Subject: A welding arm for our small-shop catalogue

We sell welding tables, power sources and wire feeders to metalworking shops that can't find enough welders. We want to add a six-axis collaborative arm that carries a MIG torch and its hose package. We expect to sell 1,500 a year.

It should reach 1300 mm from the shoulder to the last wrist axis and carry 10 kg at the tool face, torch included. Every joint should manage 100°/s, and the arm should repeat within ±0.1 mm. With the hose off, customers will use it for other jobs: the elbow then needs 140° each way and the other joints 300°.

It works without a fence. The welder leads it by hand, so it must feel a touch at the torch. If the power fails while it stands still, the nozzle may sink 80 mm at most. Two people carry it to the table, so keep everything under 50 kg. Protection is IP54.

It bolts to our tables, which have 28 mm holes on a 100 mm grid. The table is the welding return, and none of that current may pass through the arm. Some customers have pedestals with four M8 holes and two 8 mm pins on a 170 mm circle. The tool face follows ISO 9409-1-50-4-M6. Our control box supplies 48 V, 350 W on average, a serial bus and two stop lines.

The torch is air-cooled, for 240 A and 1.2 mm wire. Our power cable ends in an M18 x 1.5 cone coupling and runs in 42.5 mm corrugated hose. A torch that has been taken off must go back without re-teaching.

This is a middle-priced machine: cost counts, but so does a repair on site. We turn, mill and assemble in house, and buy in castings, forgings, sheet metal, extrusions, mouldings, rubber, springs, printed parts, circuit boards and surface treatment.

## Design

**1. What each joint has to hold**

The worst case is the arm stretched out level with the wrist turned to push the tool face outward. The lever from the shoulder is 612.7 + 571.55 + √(119.85² + 116.55²) = 1351 mm.

- Shoulder: the payload gives 98.1 N x 1.351 m = 133 N m. The links beyond it weigh about 21.7 kg, centred about 0.58 m out (an estimate), which adds 124 N m. The total is 257 N m.
- Elbow: 98.1 x 0.739 = 72.5 N m, plus about 42 N m for the links (an estimate), is 115 N m.
- First wrist: 98.1 x 0.167 = 16 N m, plus a little for the wrist itself.

**2. Three joint sizes, not one or six**

Each joint needs a reducer without backlash. A planetary gearhead with 3 arcminutes of play would let the tool move 1.2 mm at 1351 mm, against the ±0.1 mm asked. Strain wave gears have none to speak of, and are hollow. With the circular spline as output the ratio is 101.

| | Base, shoulder | Elbow | Wrists |
|---|---|---|---|
| Gear size | 32 | 25 | 17 |
| Motor, N m | 3.9 | 1.75 | 0.55 |
| Rated / peak, N m | 281 / 433 | 140 / 204 | 44 / 70 |
| Speed, °/s | 120 | 180 | 180 |

The motor gives its torque x 101 x 0.8: 315, 141 and 44 N m. In the large joint the gear's lasting limit of 281 N m rules. A size 25 gear in the shoulder would fail, at 140 against 257 N m. A large gear and motor in the elbow would weigh 2.3 kg more and cost the shoulder another 14 N m.

**3. A joint that wires can pass through**

Gear, motor, brake, encoders and drive board sit in line round a hollow shaft. A cable tube turns with the output inside it. The bus runs through this tube and takes up the turn as twist, so no slip ring is needed. Between its ties the bus lies loose, or in a braid along the two long tubes; the ties keep the twist from the plugs. Lip seals on the shaft and on the cable tube, with two O-rings, keep the gear's grease from motor and electronics.

**4. Holding when the power goes**

In the shoulder, a friction brake that holds the arm by itself needs 257 / 101 = 2.5 N m on the motor shaft. With two faces at a radius of 18.7 mm and a friction of 0.3, its magnet must pull off a spring of about 230 N. Instead, a spring drops an 8.9 mm pin between the four arms of a steel star on the motor shaft, and an 8 W solenoid lifts it. The motor turns 90° at most before an arm meets the pin, which is 90/101 = 0.89° at the joint.

A rigid star would pass the rotor's whole blow to the gear. So the star is squeezed between bronze washers and slips. In a large joint that is 2 x 0.3 x 420 N x 18.7 mm x 101, about 475 N m. At a friction of 0.2 it still holds 317 N m.

**5. Links that are light and can pass each other**

The upper tube lies 176 mm beside the base axis and the forearm 39.3 mm. That leaves 136.7 - 54 - 43 = 40 mm between the bare tubes when the arm folds.

Stiffness sets the tubes, not strength. The upper one is 108 mm across with a 3 mm wall, and its bending lets a 10 kg load sag by about 0.44 mm. The forearm's 86 x 2 mm section has a third of that stiffness and would give 1.3 mm there. Turned ends are keyed and bonded into the tubes, with both keyways in one line so that the joint axes come out parallel.

**6. Connections that open on site**

At most 13 mm is open between neighbouring shoulders, so a ring of axial screws can't be put in. Each of the ten connections has V teeth that carry torque and a V-clamp in two halves with two tangential screws. One tooth of the eighteen is wider, so a link goes back in one position only. A rubber band covers each clamp.

**7. Keeping the welding current out**

- A 1 mm phenolic sheet and four phenolic bushes separate the 240 mm square adapter plate from the table and its bolts.
- A pedestal may touch the table, and bolted straight to the foot it would lead the return into the arm. So the adapter plate goes between them, with holes for the pedestal set 30° round from the foot's. A kit for pedestals holds a phenolic sheet drilled to suit, four M8 x 25 screws in glass-epoxy shoulder bushes, and two glass-epoxy sleeves for the pins. The model shows the arm on a table, without this kit.

The pedestal's sheet costs hardly any stiffness. Even if it bore only under the foot's 8 mm wall, a 10 kg load would sag by 133 N m / (3000 MPa x 19 x 10⁶ mm⁴ / 1 mm) x 1351 mm = 0.003 mm more. The four screws, tightened to 11 N m to spare the bushes, pull about 28 kN together. On a top 200 mm across, no edge lifts below 28 kN x 100 mm / 4 = 700 N m, against the 475 N m at which a large joint's brake slips, or 634 N m at a friction of 0.4. As tightening by torque scatters, the screws' pull must be measured on the first kit.

The rest of the insulation is the same on table and pedestal:
- A 13 mm acetal disc and insulating bushes separate the torch bracket from the tool plate.
- Phenolic parts keep the live core from the torch body.
- The arm is earthed through its base socket alone.

**8. Putting the arc near the last axis**

The bracket is cranked 25° and the torch neck bent 22° the same way. The nozzle's mouth comes about 9 mm from the last joint's axis and the wire's end about 18 mm, so turning that joint carries the arc round in a small circle. A straight bracket and neck would carry the arc round in a wide circle.

A key pin places the torch in its holder, and an index pin places the neck in the torch. The copper core, 12 mm outside and 7 inside, has 75 mm² between its threaded ends and carries 240 A there at 3.2 A/mm².

The hose runs outside, in three holders. At 42.5 mm it can't enter a cable tube with a 17 mm bore.

**9. Feeling a touch**

A six-axis sensor of 100 N and 10 N m sits between the last joint and the tool plate. The tool plate touches only the sensor's hub and a soft seal, so almost no force goes round the sensor.

**Making**

- Housings, elbow bend and foot: A356, gravity die cast, then machined. Sand cores form the curved rooms in housings and bend, which no straight steel core could leave.
- Tubes: 6061 stock, sawn and skimmed at the ends.
- Flanges, joint plates, tool plate, tube ends: turned from aluminium, then milled or drilled.
- Adapter plate, bracket and holders: milled from plate or flat bar, which needs no tooling.
- Caps, cable supports, hose shells: injection moulded; six caps an arm, in four shapes, are 9,000 a year.
- Bands: compression moulded EPDM.
- Stars: laser cut from hard spring strip.
- Contact tip and nozzle: turned copper, the nozzle chrome plated against spatter.

**Bought**

Gears, frameless motors, bearings, seals, solenoids, encoder rings, force sensor, sockets, screws, nozzle insulator, contact band, liner.

**Assembly and service**

1. Bond the stator into the housing; fit the rear plate from the cap side.
2. Put in front plate and shaft, gear and output flange from the output side.
3. Add star, motor encoder ring, board, output encoder ring, solenoid and cable support from the cap side.
4. Bolt down sheet, plate and foot. Build upward, closing each clamp, stretching the band over it and plugging in the bus.
5. Close the caps; fit disc, bracket, torch and hose.

For service, a cap gives access to the board and to the brake under it. A link comes free once its bus is untied and unplugged, the band pushed aside and two clamp screws undone.

**Check against the brief**

- 1,500 a year: the processes chosen suit it, but the hours to machine 9,000 housings and the other parts in house must still be worked out.
- Reach 1300 mm: met, 612.7 + 571.55 + 119.85 = 1304 mm.
- Payload 10 kg: to be tested. Held still, it uses 98 of the force sensor's 100 N, so a quick move goes past that range and the sensor's overload limit must be confirmed. The shoulder has 281 - 257 = 24 N m left, enough for 2.9 kg of hose and holders at 0.85 m. This is the drives' tightest margin and rests on estimated links, so links, hose and holders must be weighed before release.
- Speed 100°/s: met, 120°/s at the slowest joints.
- Repeatability ±0.1 mm: to be tested.
- Range with the hose off: met by the joints, 160° at the elbow and 360° elsewhere; on a table, the table itself stops the shoulder sooner. With the hose on it is far less, and welding programs must stay within the hose's slack.
- Working without a fence and feeling a touch: to be tested with the torch alone, as the sensor feels the hose's pull too. Missed with a full 10 kg, which uses 98 of the sensor's 100 N; its 10 N m also keep that load's centre within 0.1 m. A sensor with a wider range must take its place, chosen for 10 kg in a quick move, that load's lever and the push of a hand; it may feel light touches less finely and weigh more at the arm's end. Whether one fits the present sensor's room, 62 mm across and 10 mm high, must still be checked. No sensor there feels a touch on the links behind it: how the drives notice one must be worked out, and the contact forces measured against ISO/TS 15066.
- Sinking 80 mm: to be tested. With the arm stretched out, three joints at 0.89° each give 50 mm at the nozzle, plus the fall while the pins drop.
- Under 50 kg: met, 41.5 kg estimated.
- IP54: to be tested.
- Table: met, bolts 200 mm apart. Pedestal: met through the adapter plate, which takes its four screws and two pins in insulating bushes.
- No welding current through the arm: the insulation above breaks every path, on the table and, with the kit, on a pedestal that touches it. But the sheet ends flush with the plate, and the bushes' flanges with the bolt heads, so spatter can bridge 1 or 2 mm there. Sheets and flanges must be made to stand out further. The foot would also fit a pedestal without the plate, so the manual forbids bolting it straight on.
- ISO tool face: met, with four M6 threads and a 6 mm pin hole on a 50 mm circle, a 63 mm spigot and a 31.5 mm recess.
- 48 V, bus and stop lines: met. At full speed the motors generate 41 V at most.
- 350 W on average: to be tested. The shoulder alone would give 281 x 2.09 = 587 W at full torque and speed, and take more, so moves must be planned to avoid that.
- 240 A, air-cooled: to be tested for heat.
- 1.2 mm wire, M18 x 1.5 coupling, 42.5 mm hose: met by a tip bored 1.4 mm, that thread on the power block and holders bored to 42.5 mm.
- Torch back without re-teaching: to be tested; two pins place it.
- Middle price: not costed; gears, motors and force sensor must be priced first.
- Repair on site: to be tested; caps and clamps open with hand tools.

One more weak spot is the brake star. A catch at full speed stresses its arms to an estimated 1000 MPa, which needs an endurance test. The force sensor is another: the last joint can give 70 N m against its 10 N m, and its brake holds up to 2 x 0.4 x 90 N x 13.7 mm x 101 = 100 N m if the friction reaches 0.4. A limit in the drive doesn't govern the brake, so the wider sensor must bear that torque unharmed.

The model that follows still has the 100 N sensor and the flush sheet and flanges. I would hold back the arm's release until the wider sensor is in and the insulation stands out further.

design.py (build123d, millimetres) builds the pieces and their assembly, and ends with product, the parts list, where each made piece names the folder of its shop programs. Its other words: bodies: what moves as one, the first standing still; joins: how the copies of a body hold; joints: a tree, each at 0 in the pose drawn; stops: copies that meet at the end of a range; couples: gears, screws, belts and cables; springs: their two ends; order: each copy with the way it comes from, and how far; show: about six seconds of the product at work; stands: false if it is held, hung or bolted down; mounted: what a wall, door or bench holds; yearly: how many are made in a year; spec: the ratings, loads, sizes and flows of such a product; drives: what moves each axis; tools: tool points with their payload; harnesses: wires and cables with their ends, holds and runs, cut to length; tolerances: datums, sizes and fits that matter, by piece. Part 1 of 4:

FILE: design.py
"""Six-axis collaborative arm, 1300 mm reach and 10 kg payload, with a MIG torch and its hose package."""

from collections import defaultdict
from dataclasses import dataclass
from functools import cache
from math import cos, pi, radians, sin, sqrt, tan

from build123d import *


# ---------------------------------------------------------------- axes and pose
SHOULDER_HEIGHT, UPPER_ARM, FOREARM = 180.7, 612.7, 571.55
UPPER_OFFSET, FOREARM_OFFSET, WRIST_OFFSET = 176, 39.3, 174.15  # sideways from axis 1
WRIST_SPAN, TOOL_SPAN = 119.85, 116.55
WRIST_1_EXTRA = round(WRIST_OFFSET - FOREARM_OFFSET - WRIST_SPAN)  # the first wrist's housing is this much longer
POSE = {"base": -25, "shoulder": 58.5, "elbow": -52.5, "wrist 1": -15, "wrist 2": 3, "wrist 3": 0}
TRAVEL, ELBOW_TRAVEL, RATIO, GEAR_EFFICIENCY = 360, 160, 101, 0.8

# ---------------------------------------------------------------- screws
PITCH = {2.5: 0.45, 3: 0.5, 4: 0.7, 5: 0.8, 6: 1, 8: 1.25}
CLEARANCE = {2.5: 2.9, 3: 3.4, 4: 4.5, 5: 5.5, 6: 6.6, 8: 8.5}
HEAD = {2.5: 4.5, 3: 5.5, 4: 7, 5: 8.5, 6: 10, 8: 13}
COUNTERBORE = {3: 6, 4: 7.5, 5: 9, 6: 11, 8: 14}
DRILL_POINT = 140

# ---------------------------------------------------------------- what all joints share
RIM_ANGLE, RIM_RISE = 20, 2  # the cap's rim slopes away from the branch, and passes this far above it
RIM_SLOPE = tan(radians(RIM_ANGLE))
GASKET, GASKET_GAP, GASKET_WIDTH = 2, 1.4, 3.3  # sponge rubber, squeezed by a third
CAP_RISE, CAP_WALL, CAP_DRAFT, CAP_LEAN, BEAD_OUT, BEAD_TOP = 11, 2.2, 8, 3, 1.2, 4
CAP_POCKET, CAP_FLOOR, SEALING_WASHER = 6.6, 2, 0.5
CAP_PAD, CAP_PAD_WIDTH, CAP_PAD_HEIGHT = 0.8, 22, 20  # on the tall side of the second wrist's cap
BAND_WALL, BAND_ROOM, BAND_SIDE_GAP, SLIDE_RING, SLIDE_RING_WIDTH = 2.3, 1.5, 0.8, 1, 2
BAND_STRETCH, BAND_SQUEEZE = 1, 0.5  # how far a band is drawn into its clamp, and each lip into its face
GEAR_SEAT_OVER = 0.02  # the middle of H7
BEARING_PRESS, MOUNT_PRESS, PLASTIC_PRESS = 0.01, 0.03, 0.08  # interference on the diameter
DOWEL_SLOT_PLAY, DOWEL_SLOT_TRAVEL = 0.02, 2  # across and along the slot that takes the second dowel of a pair
BUSH_PLAY = 0.08  # of a tube bush's bore over its nominal size, once it is pressed in
FLANK = tan(radians(30))  # of the teeth and of the clamp's groove
TEETH, KEY_EXTRA, TOOTH_CROP = 18, 3, 0.35  # one tooth is wider
FLANK_TOLERANCE = 0.016  # each way
HOLLOW_FACE, TOOTH_FACE = -0.4, 0.8  # the flanges' faces, from the middle of the clamp into each
CLAMP_GAP, CLAMP_CLEAR, CLAMP_CHAMFER, CLAMP_POCKET = 3, 0.4, 1.2, {3: 6, 4: 8, 5: 9}
CAST_NECK = 4  # wall of a cast flange's neck
GEAR_SCREWS, CAM_SCREWS = 12, 4
JOURNAL_OVER = 0.008  # k5
BEARING_WIDTH, SEAL_WIDTH, BUSH_LENGTH, PRELOAD_SPRING, PLATE_LIP = 7, 4, 8, 1, 1.5
FRONT_LIP, FRONT_HUB, BRIM_PILOT = 2.5, 3.5, 1.5
LIP_GRIP, FACE_SEAL, FACE_GROOVE, FACE_GROOVE_DEPTH = 0.15, 1, 1.5, 0.75  # of the seals round the gear's grease
SNAP_RING, SNAP_RING_WIDTH, SNAP_GROOVE, SNAP_GROOVE_DEPTH = 1.5, 2.3, 1.8, 0.6
SNAP_GRADES, SNAP_PLAY = (1.4, 1.75, 0.025), 0.02  # each ring is picked to fit: thinnest, thickest, step; the end play that it leaves
SNAP_FLANK = SNAP_RING + SNAP_PLAY  # from the bearing's face to the groove's loaded flank; the other flank lies under the bearing's corner
REAR_PLATE, PILOT, PLATE_SCREW_ANGLES, PLATE_SCREW, RIB = 6, 2, (30, 150, 210, 330), 12, 7
STAR, STAR_ARMS, STAR_WAIST, STAR_TIP, STAR_OVER, STAR_HOLLOW, STAR_FILLET = 2, 4, 1.8, 2.7, 1.5, 6, 5
DISC_SPRING_WIDTH, DISC_SPRING_SQUEEZE = 5, 0.5
FRICTION_WASHER, KEYWAY, KEYWAY_DEPTH = 1, 4, 1.4
ENCODER_RING, RING_SEAT, RING_SCREW, RING_SCREW_LENGTH, ENCODER_CHIP, ENCODER_GAP = 4, 3, 2, 6, 0.9, 0.4
PIN, PIN_PLAY, PIN_HEIGHT, PIN_POCKET, PIN_FLOOR, PIN_STROKE, PLUNGER, PLUNGER_LENGTH, PLUNGER_STUD = 9, 0.1, 9, 6.8, 3.5, 3.5, 4, 24, 3
SOLENOID, SOLENOID_HEIGHT, SOLENOID_NOSE, SOLENOID_THREAD, SOLENOID_OHMS = 16, 22, 5, 10, 18
MOUNT, MOUNT_HEIGHT, MOUNT_SPIGOT, MOUNT_SPIGOT_LENGTH, MOUNT_FLOOR, MOUNT_THREAD_DEPTH = 14, 19, 8, 5.8, 0.8, 7
MOUNT_WINDOW, MOUNT_WINDOW_BACK, MOUNT_VENT, MOUNT_VENT_AT = 4, -2.2, 2, 13
MOUNT_BAND = [-0.007, 0.008]  # on the spigot as drawn: s7, for the rear plate's H7 hole
BOARD, BOARD_POST, POST_STUD = 1.6, 15, 5
BRAKE_SPRING_OUTER, BRAKE_SPRING_WIRE = 6.4, 0.45
BRAKE_SPRING = MOUNT_HEIGHT - SOLENOID_NOSE - MOUNT_FLOOR - PIN_STROKE - PIN_FLOOR
BRIDGE_ANGLE, SWITCH_ROW, SWITCH_HEIGHT, GAP_PAD, GAP_PAD_WIDTH, GAP_PAD_SQUEEZE = 132, 8.5, 1, 1.5, 6, 0.4  # the motor's bridge
HEAT_BLOCK, HEAT_GROOVE, HEAT_SCREW_AT, HEAT_SCREW, HEAT_SCREW_GRIP = 17, 2.5, 7, 10, 5
HEAT_RELIEF, HEAT_RELIEF_HEIGHT, HEAT_NOTCH = 3.5, 4.5, 10
HEAT_BLOCK_HEIGHT = BOARD_POST - SWITCH_HEIGHT - GAP_PAD + GAP_PAD_SQUEEZE
BUS_NOTCH, LEAD_NOTCH, LEAD_GUARD = 14, 10, 1
SOCKET_PEG, SOCKET_PEG_SPOTS = 3, [(-10.87, -3.18), (10.87, -3.18)]  # for the large motor's Mega-Fit socket
SUPPORT_AT, SUPPORT_PEG, SUPPORT_HEIGHT, SUPPORT_FINGER, TIE_HEIGHT, CLINCH_HOLE = 27, 6, 12.5, 6.5, 16, 4.2
SUPPORT_SPOT, PEG_SPOT = (-SUPPORT_AT, 0), (-SUPPORT_AT, -SUPPORT_PEG)
BUS_PINS, TOOL_BUS_PINS = ("+48V", "GND", "STOP_A", "BUS_A", "BUS_B", "STOP_B"), ("+48V", "GND", "BUS_A", "BUS_B")


def polar(radius, angle):
    return radius * cos(radians(angle)), radius * sin(radians(angle))


def circle_of(radius, count, start=0):
    return [polar(radius, start + 360 * k / count) for k in range(count)]


@dataclass(eq=False)
class Size:
    """One size of joint module. Its stations (z_...) count from the middle of the output clamp toward the cap."""

    name: str
    radius: float  # housing
    wall: float
    out: float  # from the branch's axis to the output clamp
    branch: float  # from the joint's axis to the branch's clamp
    band: float
    cap_angles: tuple
    rim: float  # clamped flange: outer, neck and bore radius, thickness at the edge, depth of a hollow
    neck: float
    mouth: float
    edge: float
    hollow: float
    root: float  # radius in the corners of the neck
    end_wall: float  # of a casting behind the neck; it thickens as much again toward the shell
    screw: int  # of clamp, gear and output flange
    clamp_screw: tuple  # radius, seat, length
    gear: int  # catalogue size
    gear_r: float
    gear_screw: tuple  # radius, length
    spline_r: float
    output_screw: tuple  # radius, length, count, seat
    stack: tuple  # widths of output flange, circular spline, bearing, brim, front plate
    motor: tuple  # stator radius, rotor radius, laminations, end turns
    journal: float
    tube: float
    tube_seal_r: float
    cam_screw: tuple  # size, length, grip
    disc_spring: tuple  # on the brake star: thickness, fitted height, newtons
    circlip: tuple  # DIN 471: thickness, diameter of the groove
    star_root: float  # width of an arm at the hub
    encoder: tuple  # radius at the chip, radius of the rings, width of a pole
    pin_at: float
    cap_post: float
    bearing: str
    rating: tuple  # rated and peak N m, degrees a second
    winding: tuple  # name, N m an ampere rms
    phase_wire: str
    grams: tuple  # gear unit, stator, rotor

    def __post_init__(self):
        self.stator_r, self.rotor_r, self.laminations, self.end_turns = self.motor
        self.z_spline = self.stack[0]
        self.z_inner = self.z_spline + self.stack[1]
        self.z_outer = self.z_inner + 1
        self.z_brim = self.z_outer + self.stack[2]
        self.z_front = self.z_brim + self.stack[3]
        self.z_shoulder = self.z_front + self.stack[4]
        self.z_cam, self.z_shaft = self.z_spline + 0.5, self.z_inner + 3.5
        self.z_locating = self.z_shoulder - BEARING_WIDTH
        self.z_seal = self.z_locating - FRONT_LIP - SEAL_WIDTH
        self.z_stator = self.z_shoulder + 1.5 + self.end_turns
        self.z_stator_end = self.z_stator + self.laminations
        self.z_seat = self.z_stator_end + self.end_turns + 2.5
        self.z_rear = self.z_seat + REAR_PLATE
        self.z_bearing = self.z_rear - PLATE_LIP - PRELOAD_SPRING - BEARING_WIDTH
        self.z_clutch = self.z_rear + 0.5
        self.z_star = self.z_clutch + FRICTION_WASHER
        self.z_disc_spring = self.z_star + STAR + FRICTION_WASHER
        self.z_circlip = self.z_disc_spring + self.disc_spring[1]
        self.z_ring = self.z_rear + 9
        self.z_shaft_end = self.z_ring + RING_SEAT
        self.z_board = self.z_rear + BOARD_POST
        self.z_top = self.z_board + BOARD
        self.z_output_ring = self.z_top + ENCODER_CHIP + ENCODER_GAP
        self.flank_foot, self.throat = self.edge + (self.rim - self.neck) * FLANK, self.neck - CAST_NECK
        self.gear_grip = self.z_outer + self.gear_screw[1] - self.z_shoulder
        self.z_trough = self.z_shoulder + self.gear_grip + self.screw + 2
        self.flex_r = round(1.27 * self.gear, 1)
        self.bearing_r, self.seal_r, self.ring_r = self.journal / 2 + 6, self.journal / 2 + 3.5, self.encoder[1]
        self.rotor_seat, self.star_seat, self.ring_seat = self.journal / 2 + 1.5, self.journal / 2 - 1.5, self.journal / 2 - 2.5
        self.shaft_bore, self.tube_bore = self.tube / 2 + 0.5, self.tube / 2 - 1.5
        self.flange_seal_r, self.brim_seal_r = round(self.flex_r + 1.3), self.spline_r + 3
        self.star_hub, self.star_r = self.star_seat + DISC_SPRING_WIDTH, self.pin_at + STAR_OVER
        self.post_r, self.lead_r = self.stator_r + 5, self.stator_r - 8
        self.board_r = self.post_r + 4.5
        self.clamp_r, self.clamp_half = self.radius - BAND_ROOM, self.band / 2 - 0.5
        self.gear_spots = circle_of(self.gear_screw[0], GEAR_SCREWS, 15)
        self.output_spots = circle_of(self.output_screw[0], self.output_screw[2])
        self.cam_spots = circle_of((self.journal / 2 + self.shaft_bore) / 2, CAM_SCREWS)
        self.plate_spots = [polar(self.post_r, a) for a in PLATE_SCREW_ANGLES]
        self.post_spots = [polar(self.post_r, a) for a in self.cap_angles]
        self.pin_spot, self.tie_spot = (0, -self.pin_at), (self.stator_r - 4, 0)
        # The board's sockets: bus through the axis, bus through the branch, motor, brake.
        self.sockets = {ref: polar(0.72 * self.post_r, a) for ref, a in (("J1", -30), ("J2", 34), ("J3", BRIDGE_ANGLE), ("J4", -135))}
        self.amps = round(self.rating[0] / (RATIO * GEAR_EFFICIENCY * self.winding[1]), 1)
        self.cooled = self.amps > 5  # its bridge lies on a heat block
        self.bridge = Pos(*self.sockets["J3"]) * Rot(0, 0, BRIDGE_ANGLE)
        self.heat_spots = [tuple((self.bridge * Pos(0, y)).position)[:2] for y in (-HEAT_SCREW_AT, HEAT_SCREW_AT)]


# A drive's rated torque is the lesser of its motor's (x 101, at 80%) and its gear's limit for a lasting load (281, 140, 51 N m); its peak is the gear's.
# The motors take 14.8, 10.8 and 3.9 A for it, and 22.8, 15.8 and 6.2 A at the peak. At full speed they generate 41, 41 and 36 V between lines.
# The large and medium motors, which hold the arm out for long, work at 16 and 15 kPa in their air gaps at rated torque.
LARGE = Size("Large", radius=75.5, wall=4, out=92, branch=UPPER_OFFSET - 92, band=13, cap_angles=(36, 108, 180, 252, 324),
             rim=63, neck=59, mouth=55, edge=2.4, hollow=2, root=1, end_wall=7, screw=5, clamp_screw=(68.7, 7, 20),
             gear=32, gear_r=71, gear_screw=(66, 45), spline_r=55, output_screw=(50, 30, 12, 5.5), stack=(11, 14, 25.5, 3.5, 5),
             motor=(57.5, 37, 25, 8), journal=35, tube=20, tube_seal_r=19, cam_screw=(4, 12, 6), pin_at=32, cap_post=37, bearing="ball bearing 6807-2Z C3 35x47x7",
             disc_spring=(0.8, 1.1, 420), circlip=(1.5, 30.3), star_root=8, encoder=(18.4, 22.5, 2),
             rating=(281, 433, 120), winding=("115x25 48 V 3.9 Nm", 0.235), phase_wire="AWG14", grams=(3100, 950, 400))
MEDIUM = Size("Medium", radius=58.5, wall=3.5, out=69.2, branch=67, band=13, cap_angles=(45, 135, 225, 315),
              rim=48, neck=45, mouth=42.3, edge=2.4, hollow=2, root=1, end_wall=7, screw=4, clamp_screw=(52.8, 6, 16),
              gear=25, gear_r=55, gear_screw=(51, 35), spline_r=42.5, output_screw=(38.5, 20, 12, 5), stack=(9.5, 10, 21, 3, 4),
              motor=(42.5, 30, 20, 4), journal=30, tube=16, tube_seal_r=16, cam_screw=(3, 10, 5), pin_at=27, cap_post=20, bearing="ball bearing 6806-2Z C3 30x42x7",
              disc_spring=(0.6, 0.9, 240), circlip=(1.2, 25.6), star_root=7.5, encoder=(13.5, 17.25, 1.5),
              rating=(140, 204, 180), winding=("85x20 48 V 1.75 Nm", 0.16), phase_wire="AWG16", grams=(1440, 400, 305))
SMALL = Size("Small", radius=46, wall=3.5, out=WRIST_SPAN - 54, branch=54, band=10, cap_angles=(60, 180, 300),
             rim=37, neck=34, mouth=30.5, edge=1.8, hollow=1.4, root=0.75, end_wall=5, screw=3, clamp_screw=(41, 5, 12),
             gear=17, gear_r=40, gear_screw=(37, 30), spline_r=30, output_screw=(27, 16, 8, 4), stack=(8, 6.5, 17, 2.5, 3),
             motor=(30, 18.5, 13, 4.5), journal=25, tube=14, tube_seal_r=14, cam_screw=(2.5, 6, 3.5), pin_at=26, cap_post=22, bearing="ball bearing 6805-2Z C3 25x37x7",
             disc_spring=(0.4, 0.6, 90), circlip=(1.2, 21), star_root=7.5, encoder=(13.5, 17.25, 1.5),
             rating=(44, 70, 180), winding=("60x13 48 V 0.55 Nm", 0.14), phase_wire="AWG22", grams=(630, 200, 60))

# ---------------------------------------------------------------- adapter plate and foot
PLATE_SIDE, PLATE, PLATE_CORNER, TABLE_HOLE = 240, 20, 5, 28
TABLE_GRID = 100  # welding table, system 28
TABLE_SPOTS = [(x, y) for x in (-TABLE_GRID, TABLE_GRID) for y in (-TABLE_GRID, TABLE_GRID)]
SPARE_SPOTS = [spot for x, y in TABLE_SPOTS for spot in ((x / 2, y), (x, y / 2))]
TABLE_SHEET, SHEET_HOLE, TABLE_BUSH, TABLE_BUSH_FLANGE, TABLE_BOLT_HEAD = 1, 28.5, 32, 2, 40  # they insulate the earthed arm from the welding return
FOOT_R, FOOT_SKIRT = 95, 20
FOOT_WALL, FOOT_LEDGE, FOOT_BOSS = 8, 10, 20
FOOT_HEIGHT = SHOULDER_HEIGHT - LARGE.out
FOOT_CEILING = FOOT_HEIGHT - LARGE.band / 2 - FOOT_LEDGE
FOOT_CIRCLE, FOOT_POCKET_FLOOR, FOOT_POCKET_R, FOOT_POCKET_ROOT, FOOT_POCKET_FLARE, FOOT_BOLT_SEAT = 85, 19, 8.5, 77.5, 55, 12
FOOT_BOLTS, FOOT_PINS, FOOT_PIN, FOOT_PIN_DEPTH = circle_of(FOOT_CIRCLE, 4, 45), circle_of(FOOT_CIRCLE, 2), 8, 10
PEDESTAL_BOLTS, PEDESTAL_PINS = circle_of(FOOT_CIRCLE, 4, 15), circle_of(FOOT_CIRCLE, 2, -30)  # the foot's pattern, 30 degrees round
PEDESTAL_HOLE, PEDESTAL_POCKET, PEDESTAL_SEAT, PEDESTAL_SLEEVE = 10, 15, 6, 14  # for the insulating bushes of the pedestal kit
CLIP_SPOT, CLIP_REACH, CLIP_BORE, CLIP_WALL = (61, 0), 9, 4.8, 0.8
SOCKET_HEIGHT, SOCKET_FACE, SOCKET_SPOT, SOCKET_THREAD, SOCKET_GRIP, EARTH_SPOT, EARTH_GRIP = 14, 91.5, 23, 16, 9, polar(61, 110), 5.2

# ---------------------------------------------------------------- tubes and elbow bend
UPPER_R, UPPER_WALL, FOREARM_R, FOREARM_WALL = 54, 3, 43, 2
SPIGOT, SPIGOT_WALL, BOND_LINE, TUBE_SKIM, END_LAND = 20, 2.5, 0.05, 0.3, 4
TUBE_KEY, TUBE_KEY_LENGTH, TUBE_KEY_AT, KEYSEAT_DEPTH, TUBE_KEYWAY, TUBE_KEYWAY_DEPTH = 2, 8, 7, 1.2, 12, 0.9  # DIN 6885
TUBE_ENDS = {  # joint size, tube radius and wall, length of the collar and of the flare
    "Shoulder flare": (LARGE, UPPER_R, UPPER_WALL, 10, 21),
    "Elbow collar": (MEDIUM, UPPER_R, UPPER_WALL, 3, 7),
    "Elbow flare": (MEDIUM, FOREARM_R, FOREARM_WALL, 6, 15),
    "Wrist collar": (SMALL, FOREARM_R, FOREARM_WALL, 3, 6),
}
END_LENGTH = {name: m.band / 2 + collar + flare + END_LAND for name, (m, _, _, collar, flare) in TUBE_ENDS.items()}
SPIGOT_R = {name: radius - wall + TUBE_SKIM - BOND_LINE for name, (_, radius, wall, _, _) in TUBE_ENDS.items()}
KEY_SIDE = {name: -1 if name == "Wrist collar" else 1 for name in TUBE_ENDS}  # at the wide tooth, or opposite it
UPPER_TUBE = UPPER_ARM - LARGE.branch - MEDIUM.branch - END_LENGTH["Shoulder flare"] - END_LENGTH["Elbow collar"]
BEND_LEG = UPPER_OFFSET - FOREARM_OFFSET - MEDIUM.out
BEND_R, BEND_WALL = BEND_LEG - MEDIUM.band / 2, 4
FOREARM_TUBE = FOREARM - BEND_LEG - SMALL.branch - END_LENGTH["Elbow flare"] - END_LENGTH["Wrist collar"]

# ---------------------------------------------------------------- tool flange, from the tool face (ISO 9409-1-50-4-M6) upward
TOOL_R, TOOL_HEIGHT, TOOL_PLATE, TOOL_GAP = 45, TOOL_SPAN - SMALL.out, 12, 0.5
TOOL_SPIGOT, TOOL_RECESS, TOOL_STEP, TOOL_BOLTS, TOOL_PIN, TOOL_PIN_SPOT = 63, 31.5, 6.5, circle_of(25, 4, 45), 6, (-25, 0)
SENSOR_R, SENSOR_TOP, SENSOR_SEAT, TOOL_FLOOR, TOOL_POST, TOOL_BOARD_R = 31, 22, 16, 27.5, 5, 29
SENSOR_HUB_R, SENSOR_PILOT, SENSOR_FREE, TOOL_ROOM_R, TOOL_ROOM_TOP = 24, 1, 0.5, 37.5, 42
TOOL_SKIRT, TOOL_SEAL_R, TOOL_SEAL_CORD, TOOL_SEAL_AT = 40.7, 39, 2, 15.5
SENSOR_HUB_SPOTS, SENSOR_RIM_SPOTS, TOOL_POST_SPOTS = circle_of(19.5, 4, 22.5), circle_of(27, 6, 30), circle_of(24, 3)
SENSOR_LEAD_ANGLE, SENSOR_LEAD_R, SENSOR_LEAD_HOLE = 60, 25, 9
SENSOR_PIN, SENSOR_PIN_DEPTH, SENSOR_SLOT_DEPTH = 4, 4, 4.5  # a dowel in each face of the sensor carries the last joint's torque
SENSOR_HUB_PIN, SENSOR_RIM_PIN = polar(20, 67.5), polar(27, 180)
TOOL_SOCKET_HEIGHT, TOOL_SOCKET_FACE, TOOL_SOCKET_FLAT, TOOL_SOCKET_THREAD, TOOL_SOCKET_GRIP = 37.5, 43.5, 13, 10, 5
TOOL_SOCKETS = {"J1": (12, 9), "J2": (-12.5, 0), "J3": (-1, 14)}  # bus, M8 socket, sensor
TOOL_TIE, TIE_HOLE = (16, -12), 3
TIE_SPOTS = [(TOOL_TIE[0] + side * TIE_HOLE, TOOL_TIE[1]) for side in (-1, 1)]

# ---------------------------------------------------------------- bracket and torch holder
DISC_R, DISC, DISC_COLLAR, DISC_PILOT, DISC_PILOT_HEIGHT, BRACKET_PIN_SPOT = 35, 13, 3.5, 20, 3, (25, 0)
DISC_GROOVE_AT, DISC_GROOVE, DISC_GROOVE_DEPTH = -3, 2, 1
PAD_R, PAD, BRACKET_WIDTH, BRACKET, CRANK, KNEE = 34, 13, 54, 15, 25, 25
BRACKET_TOP, BRACKET_END, BRACKET_LAND, PAD_HOLE, PAD_HOLE_AT = 99, 122, 2, 6, 8
INSULATING_BUSH, BUSH_FLANGE, BUSH_POCKET, BUSH_SEAT = 8, 1.5, 13, -19
TORCH_AT, HOLDER_R, HOLDER_BORE, HOLDER_HEIGHT, TONGUE = 171, 25, 38, 34, 12
TONGUE_TIP, TONGUE_HEEL, HOLDER_BLOCK, HOLDER_COVE = 38, 52, 131, 15
HOLDER_SCREWS, HOLDER_PINS, HOLDER_SEAT, HOLDER_PIN, HOLDER_PIN_DEPTH = [(-62, 0), (-92, 0)], [(-77, -15), (-77, 15)], 5.5, 5, 8.3
EAR_WIDTH, EAR_END, PINCH_AT, PINCH_SEAT, SLIT = 24, 36, 28, 7, 1.5

# ---------------------------------------------------------------- torch, along its axis from the holder's upper face
BODY_R, BODY_TOP, BODY_SPIGOT, BODY_SPIGOT_R, BODY_BORE, BODY_THREAD, BODY_END = 23, 36, 14, 22.5, 15, 36, -47
BODY_FLOOR, BODY_THROAT_R, KEY_PIN, KEY_PIN_LENGTH, KEY_PIN_AT, KEY_PIN_END = -39, 10.5, 4, 8, -4, 21
CUFF_R, CUFF, CUFF_SCREW_AT, CUFF_SCREW_ANGLES, CUFF_SCREW_SEAT = 26, 79, 8, (45, 225), 24
COLLAR_R, COLLAR_WAIST, COLLAR_END, COLLAR_DIMPLES, DIMPLE_AT, DIMPLE, DIMPLE_DEPTH = 24, -59, -95, 10, -43, 5, 1
BLOCK_R, BLOCK_HEAD_R, BLOCK_FLATS, BLOCK_BORE, BLOCK_END, BLOCK_SEAT, BLOCK_HEAD, BLOCK_TOP = 9, 13, 22, 8, -45, 52, 64, 77
BLOCK_FLANGE, BLOCK_FLANGE_R, CONTACT_BAND, CONTACT_BAND_AT, CONTACT_BAND_HEIGHT = 2, 16, 12, -35, 0.5
CABLE_THREAD, CONE_SEAT, CONE_DEPTH, COUPLING_GRIP, COUPLING_TOP = 18, 14, 5, 9, 100  # M18 x 1.5 with a cone seat, for the power cable's union nut
CUFF_LIP, SHELL_WALL, SHELL_GRIP = 3, 1.6, 9
INDEX_PIN, INDEX_HOLE, INDEX_PIN_SPOT, INDEX_PIN_DEPTH = 3, 3.02, (-14.5, 0), 5.2
SOCKET_FLOOR, NECK_SEAL_AT, FERRULE, FERRULE_R, FERRULE_LEDGE, FERRULE_LAP, SKIRT_R = -20, -39, 8, 17, 2, 12, 13.5
PLUG, PLUG_TOP, PLUG_SHOULDER, PLUG_END, PLUG_FLATS, PLUG_FLATS_END, CORE_TOP, SPACER_END = 17, -20.5, -45.2, -61, 15, -51, -48, -65
JACKET_TOP = BODY_END - FERRULE
NECK_BEND_AT, NECK_BEND, NECK_BEND_R, NECK_REACH = -131, 22, 120, 137  # reach: from the bend's end to the nozzle's mouth
JACKET, JACKET_BORE, SLEEVE, CORE, CORE_BORE, LINER, WIRE, STICK_OUT = 24, 22, 14, 12, 7, 4, 1.2, 12
NOZZLE, NOZZLE_R, NOZZLE_MOUTH, NOZZLE_CONE, NOZZLE_COLLAR, NOZZLE_COLLAR_R = 80, 13, 14, 42, 58, 14
NOZZLE_GROOVES_AT, NOZZLE_GROOVE, NOZZLE_GROOVE_DEPTH = (65, 73), 1.5, 0.4
JACKET_END, CORE_END, INSULATOR_END, DIFFUSER_END, TIP_THREAD, GAS_HOLES_AT, THREAD_RELIEF = 84, 66.5, 64, 30, 10, 53, 2.5  # from the mouth
NOZZLE_THREAD, DIFFUSER_THREAD, INSULATOR_SPIGOT, GAS_WAY = 24, 16, 10, 2.5
LINER_GUIDE, GUIDE_END, GUIDE_MOUTH, TIP_BORE, TIP_BORE_END, TIP_BACK_BORE, TIP_FUNNEL, FUNNEL_ANGLE = 4.2, 44.5, 50.5, 1.4, 15, 2.2, 5, 60
FUNNEL_SLOPE = tan(radians(FUNNEL_ANGLE / 2))
FUNNEL_APEX = DIFFUSER_END + TIP_THREAD - TIP_FUNNEL / 2 / FUNNEL_SLOPE
TIP_FLATS, TIP_FLATS_END, DIFFUSER_FLATS, DIFFUSER_FLATS_END = 8, 26, 12, 40

# ---------------------------------------------------------------- hose holders
HOSE, HOSE_HOLDER, HOLDER_GAP, STRAP_WALL, STRAP_EAR, STRAP_SEAT = 42.5, 18, 1, 9, 20, 11
HOSE_RIB, HOSE_RIB_DEPTH = 1.5, 1.5  # it enters a corrugation
EAR_OUT, STRAP_SCREW_OUT, HOSE_CAP_HALF, HOSE_CAP_SCREW, HOSE_CAP_SEAT, HOLDER_GRIP = 14, 7.5, 34, 27.5, 11, 9
SADDLES = {"Upper": (UPPER_R, 96, 14, 86), "Forearm": (FOREARM_R, 81, 24, 48)}  # tube radius, hose's height, the slope's foot and head
UPPER_HOLDER_AT, UPPER_HOLDER_TURN, FOREARM_HOLDERS_AT = 350, -28, (152, 433)


# ================================================================ features
def outline(points, plane=Plane.XY):
    """A polygon. A third number at a corner chamfers it, or rounds it if it is negative."""
    with BuildSketch(plane) as sketch:
        with BuildLine():
            Polyline(*[p[:2] for p in points], close=True)
        make_face()
        for x, y, size in (p for p in points if len(p) == 3):
            corner = sketch.vertices().sort_by_distance((x, y, 0))[0]
            chamfer(corner, size) if size > 0 else fillet(corner, -size)
    return sketch.sketch


def mirrored(points):
    return points + [(-x, *rest) for x, *rest in points[::-1]]


def section(points):
    """The half section (radius, z) of a round piece."""
    return outline(points, Plane.XZ)


def turned(half_section):
    with BuildPart() as part:
        revolve(half_section, Axis.Z)
    return part.part


def down(z):
    """A face at this height that is drilled downward."""
    return Plane((0, 0, z), x_dir=(1, 0, 0), z_dir=(0, 0, -1))


def up(z):
    return Plane.XY.offset(z)


def at_spots(plane, spots):
    """One frame for each (x, y) on a level face; without spots, the face's own."""
    return [Pos(x, y, 0) * plane.location for x, y in spots or [(0, 0)]]


def bore(plane, spots, d, depth):
    """Flat-bottomed or through holes, along the plane's normal."""
    with Locations(*at_spots(plane, spots)):
        Cylinder(d / 2, depth, align=(Align.CENTER, Align.CENTER, Align.MIN), mode=Mode.SUBTRACT)


def drill(plane, spots, d, depth, point_angle=DRILL_POINT):
    """Blind holes that end in the drill's point."""
    hole = turned(section([(0, 0), (d / 2, 0), (d / 2, depth), (0, depth + d / 2 / tan(radians(point_angle / 2)))]))
    with Locations(*at_spots(plane, spots)):
        add(hole, mode=Mode.SUBTRACT)


def tap_depths(d, grip):
    """Depth of the thread and of its core hole, for a screw that goes in so far."""
    return grip + 2 * PITCH[d], grip + 4 * PITCH[d]


def tap(plane, spots, d, grip):
    thread, core = tap_depths(d, grip)
    drill(plane, spots, d - PITCH[d], core)
    bore(plane, spots, d, thread)


def ream(plane, spots, d, depth):
    drill(plane, spots, d - 0.2, depth + 1)
    bore(plane, spots, d, depth)


def dowel_slot(spots, d):
    """The first dowel of a pair places a piece. The second only keeps it from turning, in a slot that points at the first."""
    first, second = map(Vector, spots)
    with BuildSketch(Plane(second, x_dir=second - first, z_dir=(0, 0, 1))) as sketch:
        SlotCenterToCenter(DOWEL_SLOT_TRAVEL, d + DOWEL_SLOT_PLAY)
    return sketch.sketch


def spanner_flats(size, bottom, top):
    with Locations(*[(0, side * size, bottom) for side in (-1, 1)]):
        Box(2 * size, size, top - bottom, align=(Align.CENTER, Align.CENTER, Align.MIN), mode=Mode.SUBTRACT)


def ring_groove(radius, at, width, depth):
    """The corners of a groove in an outside section, from below."""
    return [(radius, at - width / 2), (radius - depth, at - width / 2), (radius - depth, at + width / 2), (radius, at + width / 2)]


def face_groove(plane, inner):
    """For an O-ring, which is squeezed by a quarter and fills 70% of it."""
    with BuildSketch(plane) as ring:
        Circle(inner + FACE_GROOVE)
        Circle(inner, mode=Mode.SUBTRACT)
    return ring.sketch


def v_rim(m, face):
    """The section of a clamped flange, from its bore round to its neck; z runs from the clamp's middle into the piece."""
    return [(m.mouth, face), (m.rim, face), (m.rim, m.edge), (m.neck, m.flank_foot)]


def necked_rim(m, face):
    """The same, and on through the neck's rounded corners to the shoulder."""
    return [*v_rim(m, face)[:-1], (m.neck, m.flank_foot, -m.root), (m.neck, m.band / 2, -m.root)]


def hollow_rim(m, height):
    """The same for a flange with hollows that looks up, with its clamp at this height."""
    return [(r, height - z, *corner) for r, z, *corner in necked_rim(m, HOLLOW_FACE)]


def solid_neck(m, height):
    """Such a flange before it is cored, with a foot that lies in its casting."""
    shoulder = height - m.band / 2
    return turned(section([(0, height - HOLLOW_FACE), *hollow_rim(m, height)[1:], (m.rim, shoulder), (m.rim, shoulder - 1), (0, shoulder - 1)]))


def vees(m, root, crop):
    """The ring of V prisms that teeth and hollows share. They point down; the wide one lies along x."""
    apex = -(HOLLOW_FACE + m.hollow)
    with BuildPart() as part:
        for k in range(TEETH):
            extra = KEY_EXTRA / 2 * (k == 0)
            base, tip = extra + (root - apex) / FLANK, extra + crop / FLANK
            points = [(-base, root), (-tip, apex + crop), *([(tip, apex + crop)] if tip else []), (base, root)]
            plane = Plane.YZ.rotated((0, 0, 360 * k / TEETH)).offset(m.throat - 1.5)
            extrude(outline(points, plane), m.rim - m.throat + 2, dir=plane.z_dir)
    return part.part


@cache
def hollows(m):
    return vees(m, TOOTH_FACE, 0)


def tooth_tip(m):
    return TOOTH_CROP - HOLLOW_FACE - m.hollow


@cache
def tooth_gaps(m):
    """What is milled from a flange's face to leave its teeth."""
    teeth = vees(m, TOOTH_FACE + 0.2, 0)
    with BuildPart() as part:
        revolve(section([(m.mouth - 0.5, -3), (m.rim + 0.3, -3), (m.rim + 0.3, TOOTH_FACE), (m.mouth - 0.5, TOOTH_FACE)]), Axis.Z)
        add(teeth, mode=Mode.SUBTRACT)
    return part.part


# ================================================================ housings, caps, bands and clamps
SIDEWAYS = Rot(0, 90, 0)  # z along the branch


def rim_plane(m, lift=0.0):
    return Plane((0, 0, m.radius * (1 - RIM_SLOPE) + RIM_RISE + lift), x_dir=(1, 0, RIM_SLOPE), z_dir=(-RIM_SLOPE, 0, 1))


def oval(plane, radius):
    """What the sloping rim cuts from a cylinder."""
    with BuildSketch(plane) as sketch:
        Ellipse(radius / cos(radians(RIM_ANGLE)), radius)
    return sketch.sketch


@cache
def blended_branch(m):
    """The branch's outside: a circle at its end, which flows into the barrel, tightly above and below and broadly at the sides."""
    end, inside, step = m.branch - m.band / 2, -5, pi / 6
    below = min(6, m.out - m.band / 2 - SLIDE_RING - m.radius - 1)

    def rail(angle):
        c, s = cos(angle), sin(angle)
        y, z = (m.radius - 0.7) * s, m.radius * c
        x = sqrt((m.radius - 0.4) ** 2 - y * y)
        blend = (1.2 if c > 0 else below) * c * c + 0.3 * m.radius * s * s
        rise = blend * c / sqrt(c * c + 0.2 * s * s)
        return [Vector(end, m.radius * s, z), Vector(x + 0.4 * min(blend, end - x), m.radius * s, z), Vector(x, y, z + 0.4 * rise),
                Vector(x - 0.2, y, z + rise), Vector(inside, 0.8 * y, z + rise)]

    def handle(angle, way, near=0.001):
        return [p + (b - a) * (way * 2 / 3 * tan(step / 4) / near) for a, p, b in zip(rail(angle - near), rail(angle), rail(angle + near))]

    faces = []
    for k in range(12):
        net = [rail(k * step), handle(k * step, 1), handle((k + 1) * step, -1), rail((k + 1) * step)]
        faces += [Face.make_bezier_surface([row[:4] for row in net]), Face.make_bezier_surface([row[3:] for row in net])]
    ends = [Face(Wire([e for f in faces for e in f.edges() if abs(e.center().X - x) < 1e-4])) for x in (end, inside)]
    return Solid(Shell(faces + ends))


def housing_skin(m, extra, stock=0.0):
    """The outer body; its origin is where the joint's axis and the branch's cross."""
    bottom = m.band / 2 - m.out - extra - stock
    with BuildPart() as part:
        with Locations(Pos(0, 0, bottom) * Rot(0, 0, 180)):
            Cylinder(m.radius, 2 * m.radius - bottom, align=(Align.CENTER, Align.CENTER, Align.MIN))
        add(blended_branch(m))
        split(bisect_by=rim_plane(m, stock), keep=Keep.BOTTOM)
    return part.part


def housing_room(m, extra, stock=0.0):
    """The cored room round the motor's barrel and in the branch, through which the bus runs."""
    zero, inner, barrel = -m.out - extra, m.radius - m.wall, m.stator_r + m.wall
    end_wall = m.branch - m.band / 2 - m.end_wall
    branch = turned(section([(0, 0), (inner - 1, 0), (inner - 1, end_wall - m.end_wall), (m.throat, end_wall), (0, end_wall)]))
    with BuildPart() as part:
        add(SIDEWAYS * branch)
        split(bisect_by=up(-0.8 * m.mouth), keep=Keep.TOP)
        with BuildSketch(Plane.YZ):
            Circle(m.throat)
        extrude(amount=m.branch + 10)
        with BuildSketch(up(zero + m.z_trough - 1)):
            Circle(inner)
        extrude(amount=m.radius + 10 - zero - m.z_trough)
        sleeve = m.gear_r + m.wall - 0.5
        revolve(section([(0, zero), (sleeve, zero), (sleeve, zero + m.z_trough), (barrel, zero + m.z_trough + 2),
                         (barrel, zero + m.z_seat + stock), (0, zero + m.z_seat + stock)]), Axis.Z, mode=Mode.SUBTRACT)
        with BuildSketch(up(zero + m.z_seat + stock)):  # ribs that take the rear plate's screws
            for angle in PLATE_SCREW_ANGLES:
                length = (m.post_r + RIB / 2 if cos(radians(angle)) > 0 else m.radius) - m.stator_r
                with Locations(Rot(0, 0, angle) * Pos(m.stator_r, 0)):
                    RectangleRounded(length, RIB, 2, align=(Align.MIN, Align.CENTER))
        extrude(amount=m.z_trough - m.z_seat - stock - 1, mode=Mode.SUBTRACT)
    return part.part


def housing_seats(m, extra):
    """The turned section of the output end, from the slide ring's step through the seats of gear, stator and rear plate."""
    end, step, gear = m.band / 2, m.radius - SLIDE_RING_WIDTH, m.gear_r + GEAR_SEAT_OVER / 2
    points = [(m.radius + 1, end + SLIDE_RING), (step, end + SLIDE_RING), (step, end), (gear, end, 0.4), (gear, m.z_shoulder),
              (m.stator_r, m.z_shoulder, 0.8), (m.stator_r, m.z_stator_end), (m.stator_r - 1, m.z_stator_end), (m.stator_r - 1, m.z_seat + 1)]
    return [(r, z - m.out - extra, *corner) for r, z, *corner in points]


def make_housing(m, extra=0):
    zero, seats = -m.out - extra, housing_seats(m, extra)
    skin, room, neck = housing_skin(m, extra), housing_room(m, extra), solid_neck(m, m.branch)
    with BuildPart() as part:
        add(skin)
        add(SIDEWAYS * neck)
        add(room, mode=Mode.SUBTRACT)
        revolve(section([(0, zero), (m.radius + 1, zero), *seats, (0, seats[-1][1])]), Axis.Z, mode=Mode.SUBTRACT)
        add(Pos(m.branch, 0, 0) * SIDEWAYS * hollows(m), mode=Mode.SUBTRACT)
        tap(up(zero + m.z_shoulder), m.gear_spots, m.screw, m.gear_grip)
        tap(down(zero + m.z_seat), m.plate_spots, 3, PLATE_SCREW - REAR_PLATE)
    return part.part


def cap_dome(m, inset):
    """The cap's drafted wall and shallow crown, leaning toward the low side of the rim."""
    foot, draft, sag = rim_plane(m, BEAD_TOP).origin.Z, tan(radians(CAP_DRAFT)), 0.055 * m.radius
    height, below = m.radius + CAP_RISE - foot - inset, 0.6 * m.radius
    base = m.radius - 0.3 - inset
    shoulder = (base - (height - sag) * draft, height - sag)
    with BuildPart() as part:
        with BuildSketch(Plane.XZ) as sketch:
            with BuildLine():
                Polyline((0, height), (0, -below), (base + below * draft, -below), shoulder)
                TangentArc((0, height), shoulder, tangent=(1, 0))
            make_face()
            fillet(sketch.vertices().sort_by_distance((*shoulder, 0))[0], 0.15 * m.radius - inset)
        revolve(axis=Axis.Z)
    return Pos(m.radius * tan(radians(RIM_ANGLE - CAP_LEAN)) * draft, 0, foot) * Rot(0, -CAP_LEAN, 0) * Rot(0, 0, 180) * part.part


def cap_seat(m):
    """Height of the posts' tops, on which the cap's bosses stand."""
    return m.z_top + m.cap_post - m.out


def cap_scoops(m, z, width):
    """Over each post a drafted slot that runs out through the cap's shoulder."""
    with BuildPart() as part:
        with BuildSketch(up(z)):
            with Locations(*[Rot(0, 0, angle) * Pos(m.post_r + 10, 0) for angle in m.cap_angles]):
                SlotCenterToCenter(20, width)
        extrude(amount=15, taper=-1.5)
    return part.part


def cap_pad(m):
    skin, foot = cap_dome(m, -CAP_PAD), rim_plane(m, BEAD_TOP).origin.Z - m.radius * RIM_SLOPE
    face = outline(mirrored([(CAP_PAD_WIDTH / 2 + 0.5, foot - BEAD_TOP), (CAP_PAD_WIDTH / 2, foot + CAP_PAD_HEIGHT, -1)]), Plane.YZ)
    with BuildPart() as part:
        extrude(face, 2 * m.radius, dir=(-1, 0, 0))
        add(skin, mode=Mode.INTERSECT)
    return part.part


def cap_outside(m, padded=False):
    floor = cap_seat(m) + CAP_FLOOR
    shell, scoops = [cap_dome(m, 0), *([cap_pad(m)] if padded else [])], cap_scoops(m, floor, CAP_POCKET + 0.4)
    with BuildPart() as part:
        add(shell)
        split(bisect_by=rim_plane(m, GASKET_GAP + 1), keep=Keep.TOP)
        add(scoops, mode=Mode.SUBTRACT)
        bead = ((GASKET_GAP, BEAD_OUT), (BEAD_TOP - 0.9, BEAD_OUT - 0.1), (BEAD_TOP, BEAD_OUT - 0.8))
        loft([oval(rim_plane(m, lift), m.radius + out) for lift, out in bead], ruled=True)
        with Locations(*at_spots(up(floor), m.post_spots)):
            Cone(CAP_POCKET / 2, CAP_POCKET / 2 + 0.1, 3, align=(Align.CENTER, Align.CENTER, Align.MIN), mode=Mode.SUBTRACT)
    return part.part


def cap_inside(m):
    dome, bosses = cap_dome(m, CAP_WALL), cap_scoops(m, cap_seat(m), CAP_POCKET + 3.4)
    with BuildPart() as part:
        add(dome)
        add(bosses, mode=Mode.SUBTRACT)
        with Locations(*at_spots(up(cap_seat(m)), m.post_spots)):
            Cylinder(CLEARANCE[3] / 2, 2 * CAP_FLOOR)
    return part.part


def make_cap(m, padded=False):
    outside, inside = cap_outside(m, padded), cap_inside(m)
    with BuildPart() as part:
        add(outside)
        add(inside, mode=Mode.SUBTRACT)
    return part.part


def make_gasket(m):
    with BuildPart() as part:
        extrude(oval(Plane.XY, m.radius), GASKET)
        extrude(oval(Plane.XY, m.radius - GASKET_WIDTH), GASKET, mode=Mode.SUBTRACT)
    return part.part


def make_band(m):
    """Drawn as moulded: it is stretched 2 mm on the diameter, and the faces bend its two lips in by 1 mm together.
    That is three and five times the moulding's scatter. The lips point outward, so that water presses them on."""
    half, tip = m.band / 2 - BAND_SIDE_GAP, m.band / 2 + BAND_SQUEEZE
    side = [(0, half - 0.9), (-0.9, half), (0.4, tip), (1.05, tip - 0.65), (0.4, half), (BAND_WALL, half, -0.6)]
    points = [(m.clamp_r - BAND_STRETCH + out, *rest) for out, *rest in side]
    return turned(section(points + [(r, -z, *corner) for r, z, *corner in points[::-1]]))


def clamp_section(m):
    inner, root = m.neck + CLAMP_CLEAR, m.rim + CLAMP_CLEAR
    flank = [(r, m.edge + (m.rim - r) * FLANK) for r in (inner, root)]
    upper = [(m.clamp_r, m.clamp_half, CLAMP_CHAMFER), (inner, m.clamp_half), *flank]
    return section(upper + [(r, -z, *corner) for r, z, *corner in upper[::-1]])


def make_clamp_half(m):
    """Half a V-clamp: a screw passes through one end, and the other half's screw enters the other."""
    at, seat, length = m.clamp_screw
    with BuildPart() as part:
        revolve(clamp_section(m), Axis.Z)
        split(bisect_by=Plane.ZX.offset(CLAMP_GAP / 2), keep=Keep.TOP)
        bore(Plane((at, 0, 0), z_dir=(0, 1, 0)), None, CLEARANCE[m.screw], seat)
        with BuildSketch(Plane((at, seat, 0), x_dir=(1, 0, 0), z_dir=(0, 1, 0))):
            with Locations((5, 0)):
                SlotCenterToCenter(10, CLAMP_POCKET[m.screw])
        extrude(amount=m.radius, mode=Mode.SUBTRACT)
        tap(Plane((-at, CLAMP_GAP / 2, 0), z_dir=(0, 1, 0)), None, m.screw, length - seat - CLAMP_GAP / 2)
    return part.part


# ================================================================ inside a joint
def output_flange_section(m):
    floor, hub, seat, lip = m.output_screw[3], m.tube / 2 + 3, m.tube / 2, m.z_spline + PILOT
    return section([*v_rim(m, tooth_tip(m)), (m.neck, lip, 0.4), (m.spline_r, lip, 0.4), (m.spline_r, m.z_spline), (seat, m.z_spline, 0.4),
                    (seat, 2), (m.tube_bore, 2), (m.tube_bore, 0.5, 1), (hub, 0.5, 0.4), (hub, floor), (m.mouth, floor)])


def make_output_flange(m):
    gaps = tooth_gaps(m)
    with BuildPart() as part:
        revolve(output_flange_section(m), Axis.Z)
        add(gaps, mode=Mode.SUBTRACT)
        extrude(face_groove(down(m.z_spline), m.flange_seal_r), FACE_GROOVE_DEPTH, mode=Mode.SUBTRACT)
        bore(up(m.output_screw[3]), m.output_spots, CLEARANCE[m.screw], m.z_spline)
    return part.part


def cable_tube_section(m):
    """Bonded in the output flange; its tail runs in the shaft's bush and carries the output encoder's ring."""
    outer, tail, end = m.tube / 2 - 0.03, m.tube / 2 - 0.53, m.z_output_ring + ENCODER_RING + 0.5
    return section([(m.tube_bore, 2), (outer, 2, 0.4), (outer, m.z_output_ring), (tail, m.z_output_ring), (tail, end, 0.3), (m.tube_bore, end, 0.4)])


def make_cable_tube(m):
    return turned(cable_tube_section(m))


def motor_shaft_section(m, stock=0.0):
    """Journals k5 for the bearings; rotor and encoder ring are bonded, and the brake star can slip."""
    journal, seat, star, ring = (m.journal + JOURNAL_OVER) / 2 + stock, m.rotor_seat - 0.02, m.star_seat - 0.02, m.ring_seat - 0.02
    root, lower, upper = m.circlip[1] / 2, m.z_circlip - 0.1, m.z_circlip + m.circlip[0]
    groove = [(star, lower), (root, lower), (root, upper), (star, upper)]
    bush, snap, under = m.tube / 2 + 1, m.journal / 2 - SNAP_GROOVE_DEPTH, m.z_locating - SNAP_FLANK
    snap_groove = [(journal, under), (snap, under), (snap, under + SNAP_GROOVE), (journal, under + SNAP_GROOVE)]
    return section([(m.shaft_bore, m.z_shaft), (journal, m.z_shaft, 0.4), *snap_groove, (journal, m.z_shoulder), (seat, m.z_shoulder), (seat, m.z_shoulder + 2),
                    (seat + 2, m.z_shoulder + 2, 0.4), (seat + 2, m.z_stator, 0.4), (seat, m.z_stator), (seat, m.z_bearing, 0.3), (journal, m.z_bearing),
                    (journal, m.z_clutch, 0.3), (star, m.z_clutch), *groove, (star, m.z_ring, 0.3), (ring, m.z_ring), (ring, m.z_shaft_end, 0.3),
                    (bush, m.z_shaft_end, 0.3), (bush, m.z_shaft_end - BUSH_LENGTH), (m.shaft_bore, m.z_shaft_end - BUSH_LENGTH)])

def make_motor_shaft(m):
    keyway = m.z_shaft_end - m.z_clutch
    with BuildPart() as part:
        revolve(motor_shaft_section(m), Axis.Z)
        tap(up(m.z_shaft), m.cam_spots, m.cam_screw[0], m.cam_screw[2])
        with BuildSketch(Plane((0, m.star_seat - KEYWAY_DEPTH, m.z_clutch + keyway / 2), x_dir=(0, 0, 1), z_dir=(0, 1, 0))):
            SlotCenterToCenter(keyway, KEYWAY)
        extrude(amount=KEYWAY, mode=Mode.SUBTRACT)
    return part.part


def front_plate_section(m):
    """Piloted in the gear's brim (H6/h5), it centres the wave generator. Its hub holds the shaft seal and, between a lip and a snap ring,
    the bearing that takes the thrust and keeps the motor's encoder ring off its chip."""
    outer, hub, lip, pilot, top = m.gear_r - 0.1, m.bearing_r + 2, m.seal_r - 0.8, m.spline_r + 2 - 0.005, m.z_shoulder + FRONT_HUB
    seat, snap, over = m.bearing_r - BEARING_PRESS / 2, m.bearing_r + SNAP_GROOVE_DEPTH, m.z_shoulder + SNAP_FLANK
    return section([(m.seal_r, m.z_seal, 0.4), (hub, m.z_seal, 0.5), (hub, m.z_front - BRIM_PILOT), (pilot, m.z_front - BRIM_PILOT, 0.3), (pilot, m.z_front),
                    (outer, m.z_front, 0.3), (outer, m.z_shoulder, 0.5), (hub, m.z_shoulder), (hub, top, 0.3), (seat, top, 0.4),
                    (seat, over), (snap, over), (snap, over - SNAP_GROOVE), (seat, over - SNAP_GROOVE),
                    (seat, m.z_locating), (lip, m.z_locating), (lip, m.z_locating - FRONT_LIP), (m.seal_r, m.z_locating - FRONT_LIP)])


def make_front_plate(m):
    with BuildPart() as part:
        revolve(front_plate_section(m), Axis.Z)
        extrude(face_groove(up(m.z_front), m.brim_seal_r), FACE_GROOVE_DEPTH, mode=Mode.SUBTRACT)
        bore(up(m.z_front), m.gear_spots, CLEARANCE[m.screw], m.stack[4])
    return part.part


def rear_plate_section(m):
    """Piloted in the motor's barrel (both turned, H7/f7); it holds the rear bearing, and carries the brake and the board's posts."""
    outer, pilot, hub, lip = m.post_r + 4, m.stator_r - 1.02, m.bearing_r + 2, m.z_rear - PLATE_LIP
    return section([(m.bearing_r, m.z_bearing, 0.4), (hub, m.z_bearing, 0.3), (hub, m.z_seat - PILOT), (pilot, m.z_seat - PILOT, 0.5), (pilot, m.z_seat),
                    (outer, m.z_seat, 0.3), (outer, m.z_rear, 0.3), (m.bearing_r - 2.5, m.z_rear, 0.3), (m.bearing_r - 2.5, lip), (m.bearing_r, lip)])


def plate_notches(m):
    """Angle, radius of the root and width of the notches for the bus and for the motor's leads."""
    return [(0, m.stator_r + 1, BUS_NOTCH), (90, max(m.lead_r, m.star_r + 1), LEAD_NOTCH)]


def board_notches(m):
    return [(0, m.stator_r + 1, BUS_NOTCH), (90, m.stator_r + 1, BUS_NOTCH)]


def notches(rows, z):
    with BuildSketch(up(z)) as sketch:
        for angle, root, width in rows:
            with Locations(Rot(0, 0, angle) * Pos(root + 20, 0)):
                SlotOverall(40, width)
    return sketch.sketch


def make_rear_plate(m):
    with BuildPart() as part:
        revolve(rear_plate_section(m), Axis.Z)
        extrude(notches(plate_notches(m), m.z_rear), -REAR_PLATE - PILOT, mode=Mode.SUBTRACT)
        if m.lead_r < m.star_r:  # a roof over the motor's leads keeps them from the star
            extrude(notches([(90, m.lead_r, LEAD_NOTCH)], m.z_rear - LEAD_GUARD), -REAR_PLATE - PILOT, mode=Mode.SUBTRACT)
        bore(down(m.z_rear), m.plate_spots, CLEARANCE[3], REAR_PLATE)
        bore(down(m.z_rear), m.post_spots, 3, REAR_PLATE)
        bore(down(m.z_rear), [m.pin_spot], MOUNT_SPIGOT, REAR_PLATE + PILOT)
        if m.cooled:
            bore(down(m.z_rear), m.heat_spots, CLEARANCE[3], REAR_PLATE)
            bore(down(heat_screw_seat(m)), m.heat_spots, COUNTERBORE[3], REAR_PLATE)
    return part.part


def heat_screw_seat(m):
    return m.z_rear + HEAT_SCREW_GRIP - HEAT_SCREW


def heat_block_profile():
    inner, outer, top = SWITCH_ROW - GAP_PAD_WIDTH / 2, SWITCH_ROW + GAP_PAD_WIDTH / 2, HEAT_BLOCK_HEIGHT
    return mirrored([(outer, 0), (outer, top), (inner, top), (inner, top - HEAT_GROOVE)])


def make_heat_block():
    """It leads the bridge's heat (5 W in a large joint at rated torque, 3 K a watt) through two gap pads into rear plate and housing;
    its groove clears the motor socket's pins, and its step the brake star, whose arm goes in through the notch."""
    with BuildPart() as part:
        extrude(outline(heat_block_profile(), Plane.YZ), HEAT_BLOCK / 2, both=True)
        with Locations((-HEAT_BLOCK / 2, 0, 0)):
            Box(2 * HEAT_RELIEF, 4 * SWITCH_ROW, 2 * HEAT_RELIEF_HEIGHT, mode=Mode.SUBTRACT)
        bore(up(0), [(-HEAT_BLOCK / 2, 0)], HEAT_NOTCH, HEAT_BLOCK_HEIGHT)
        tap(up(0), [(0, -HEAT_SCREW_AT), (0, HEAT_SCREW_AT)], 3, HEAT_SCREW_GRIP)
    return part.part


def star_arm(m):
    """It reaches past the pin's middle, and takes the pin in a hollow of its flank. It tapers, so that all of it springs under the blow."""
    waist = sqrt(m.pin_at ** 2 - ((STAR_WAIST + PIN) / 2) ** 2)
    return outline(mirrored([(m.star_root / 2, m.star_hub - 1), (STAR_WAIST / 2, waist, -STAR_HOLLOW), (STAR_TIP / 2, m.star_r, -0.3)]))


def make_brake_star(m):
    """Squeezed dry between two bronze washers (friction 0.3), it slips at 480, 235 or 75 N m at the joint. From 0.2 to 0.4 it still
    holds the loaded arm and stays under the gears' momentary limits of 840, 370 and 140 N m."""
    arm = star_arm(m)
    with BuildPart() as part:
        with BuildSketch() as sketch:
            Circle(m.star_hub)
            with PolarLocations(0, STAR_ARMS, start_angle=180 / STAR_ARMS):
                add(arm)
            fillet([v for v in sketch.vertices() if abs(v.Y) > 1e-6 and Vector(v).length < m.star_hub + 0.1], STAR_FILLET)
            Circle(m.star_seat + 0.1, mode=Mode.SUBTRACT)
        extrude(amount=STAR)
    return part.part


def make_friction_washer(m):
    """Its tab lies in the shaft's keyway, so that only the star's faces slip."""
    with BuildPart() as part:
        with BuildSketch() as sketch:
            Circle(m.star_hub)
            Circle(m.star_seat + 0.2, mode=Mode.SUBTRACT)
            with Locations((0, m.star_seat)):
                Rectangle(KEYWAY - 0.3, 2 * KEYWAY_DEPTH - 0.3)
            fillet([v for v in sketch.vertices() if v.Y > 1], 0.4)
        extrude(amount=FRICTION_WASHER)
    return part.part


def solenoid_mount_section():
    spigot = (MOUNT_SPIGOT + MOUNT_PRESS) / 2
    return section([(0, -MOUNT_SPIGOT_LENGTH), (spigot, -MOUNT_SPIGOT_LENGTH, 0.4), (spigot, 0), (MOUNT / 2, 0), (MOUNT / 2, MOUNT_HEIGHT, 0.3),
                    (PIN / 2, MOUNT_HEIGHT, 0.5), (PIN / 2, MOUNT_FLOOR), (0, MOUNT_FLOOR)])


VENT = Plane((0, MOUNT / 2, MOUNT_VENT_AT), z_dir=(0, -1, 0))


def make_solenoid_mount():
    """Pressed into the rear plate, it stands clear through the board. The solenoid's thread and the pin's guide are cut in one set-up,
    the star's arms pass through its window, and a vent keeps the air from damping the pin."""
    with BuildPart() as part:
        revolve(solenoid_mount_section(), Axis.Z)
        bore(down(MOUNT_HEIGHT), None, SOLENOID_THREAD, MOUNT_THREAD_DEPTH)
        bore(VENT, None, MOUNT_VENT, MOUNT / 2)
        with Locations((0, MOUNT_WINDOW_BACK, MOUNT_FLOOR)):
            Box(MOUNT, MOUNT, MOUNT_WINDOW, align=(Align.CENTER, Align.MIN, Align.MIN), mode=Mode.SUBTRACT)
    return part.part


def brake_pin_section():
    outer, pocket = (PIN - PIN_PLAY) / 2, PIN_POCKET / 2
    return section([(1.5, 0), (outer, 0, 0.2), (outer, PIN_HEIGHT, 0.3), (pocket, PIN_HEIGHT), (pocket, PIN_FLOOR), (1.5, PIN_FLOOR)])


def make_brake_pin():
    """A cup on the plunger's M3 stud, with the spring in it. The mount guides it by the same face that the star strikes.
    At full speed it sinks over 1 mm between two arms."""
    return turned(brake_pin_section())


def make_brake_spring():
    return make_ring(BRAKE_SPRING_OUTER / 2 - BRAKE_SPRING_WIRE, BRAKE_SPRING_OUTER / 2, BRAKE_SPRING)


def make_drive_board(m):
    with BuildPart() as part:
        with BuildSketch():
            Circle(m.board_r)
            Circle(m.tube / 2 + 1, mode=Mode.SUBTRACT)
        extrude(amount=BOARD)
        extrude(notches(board_notches(m), 0), BOARD, mode=Mode.SUBTRACT)
        bore(up(0), m.post_spots, 3.2, BOARD)
        bore(up(0), [SUPPORT_SPOT, m.tie_spot], CLINCH_HOLE, BOARD)
        bore(up(0), [PEG_SPOT], 2.2, BOARD)
        bore(up(0), [m.pin_spot], MOUNT + 1, BOARD)
        if m is LARGE:
            with Locations(m.bridge), Locations(*SOCKET_PEG_SPOTS):
                Hole(SOCKET_PEG / 2)
    return part.part
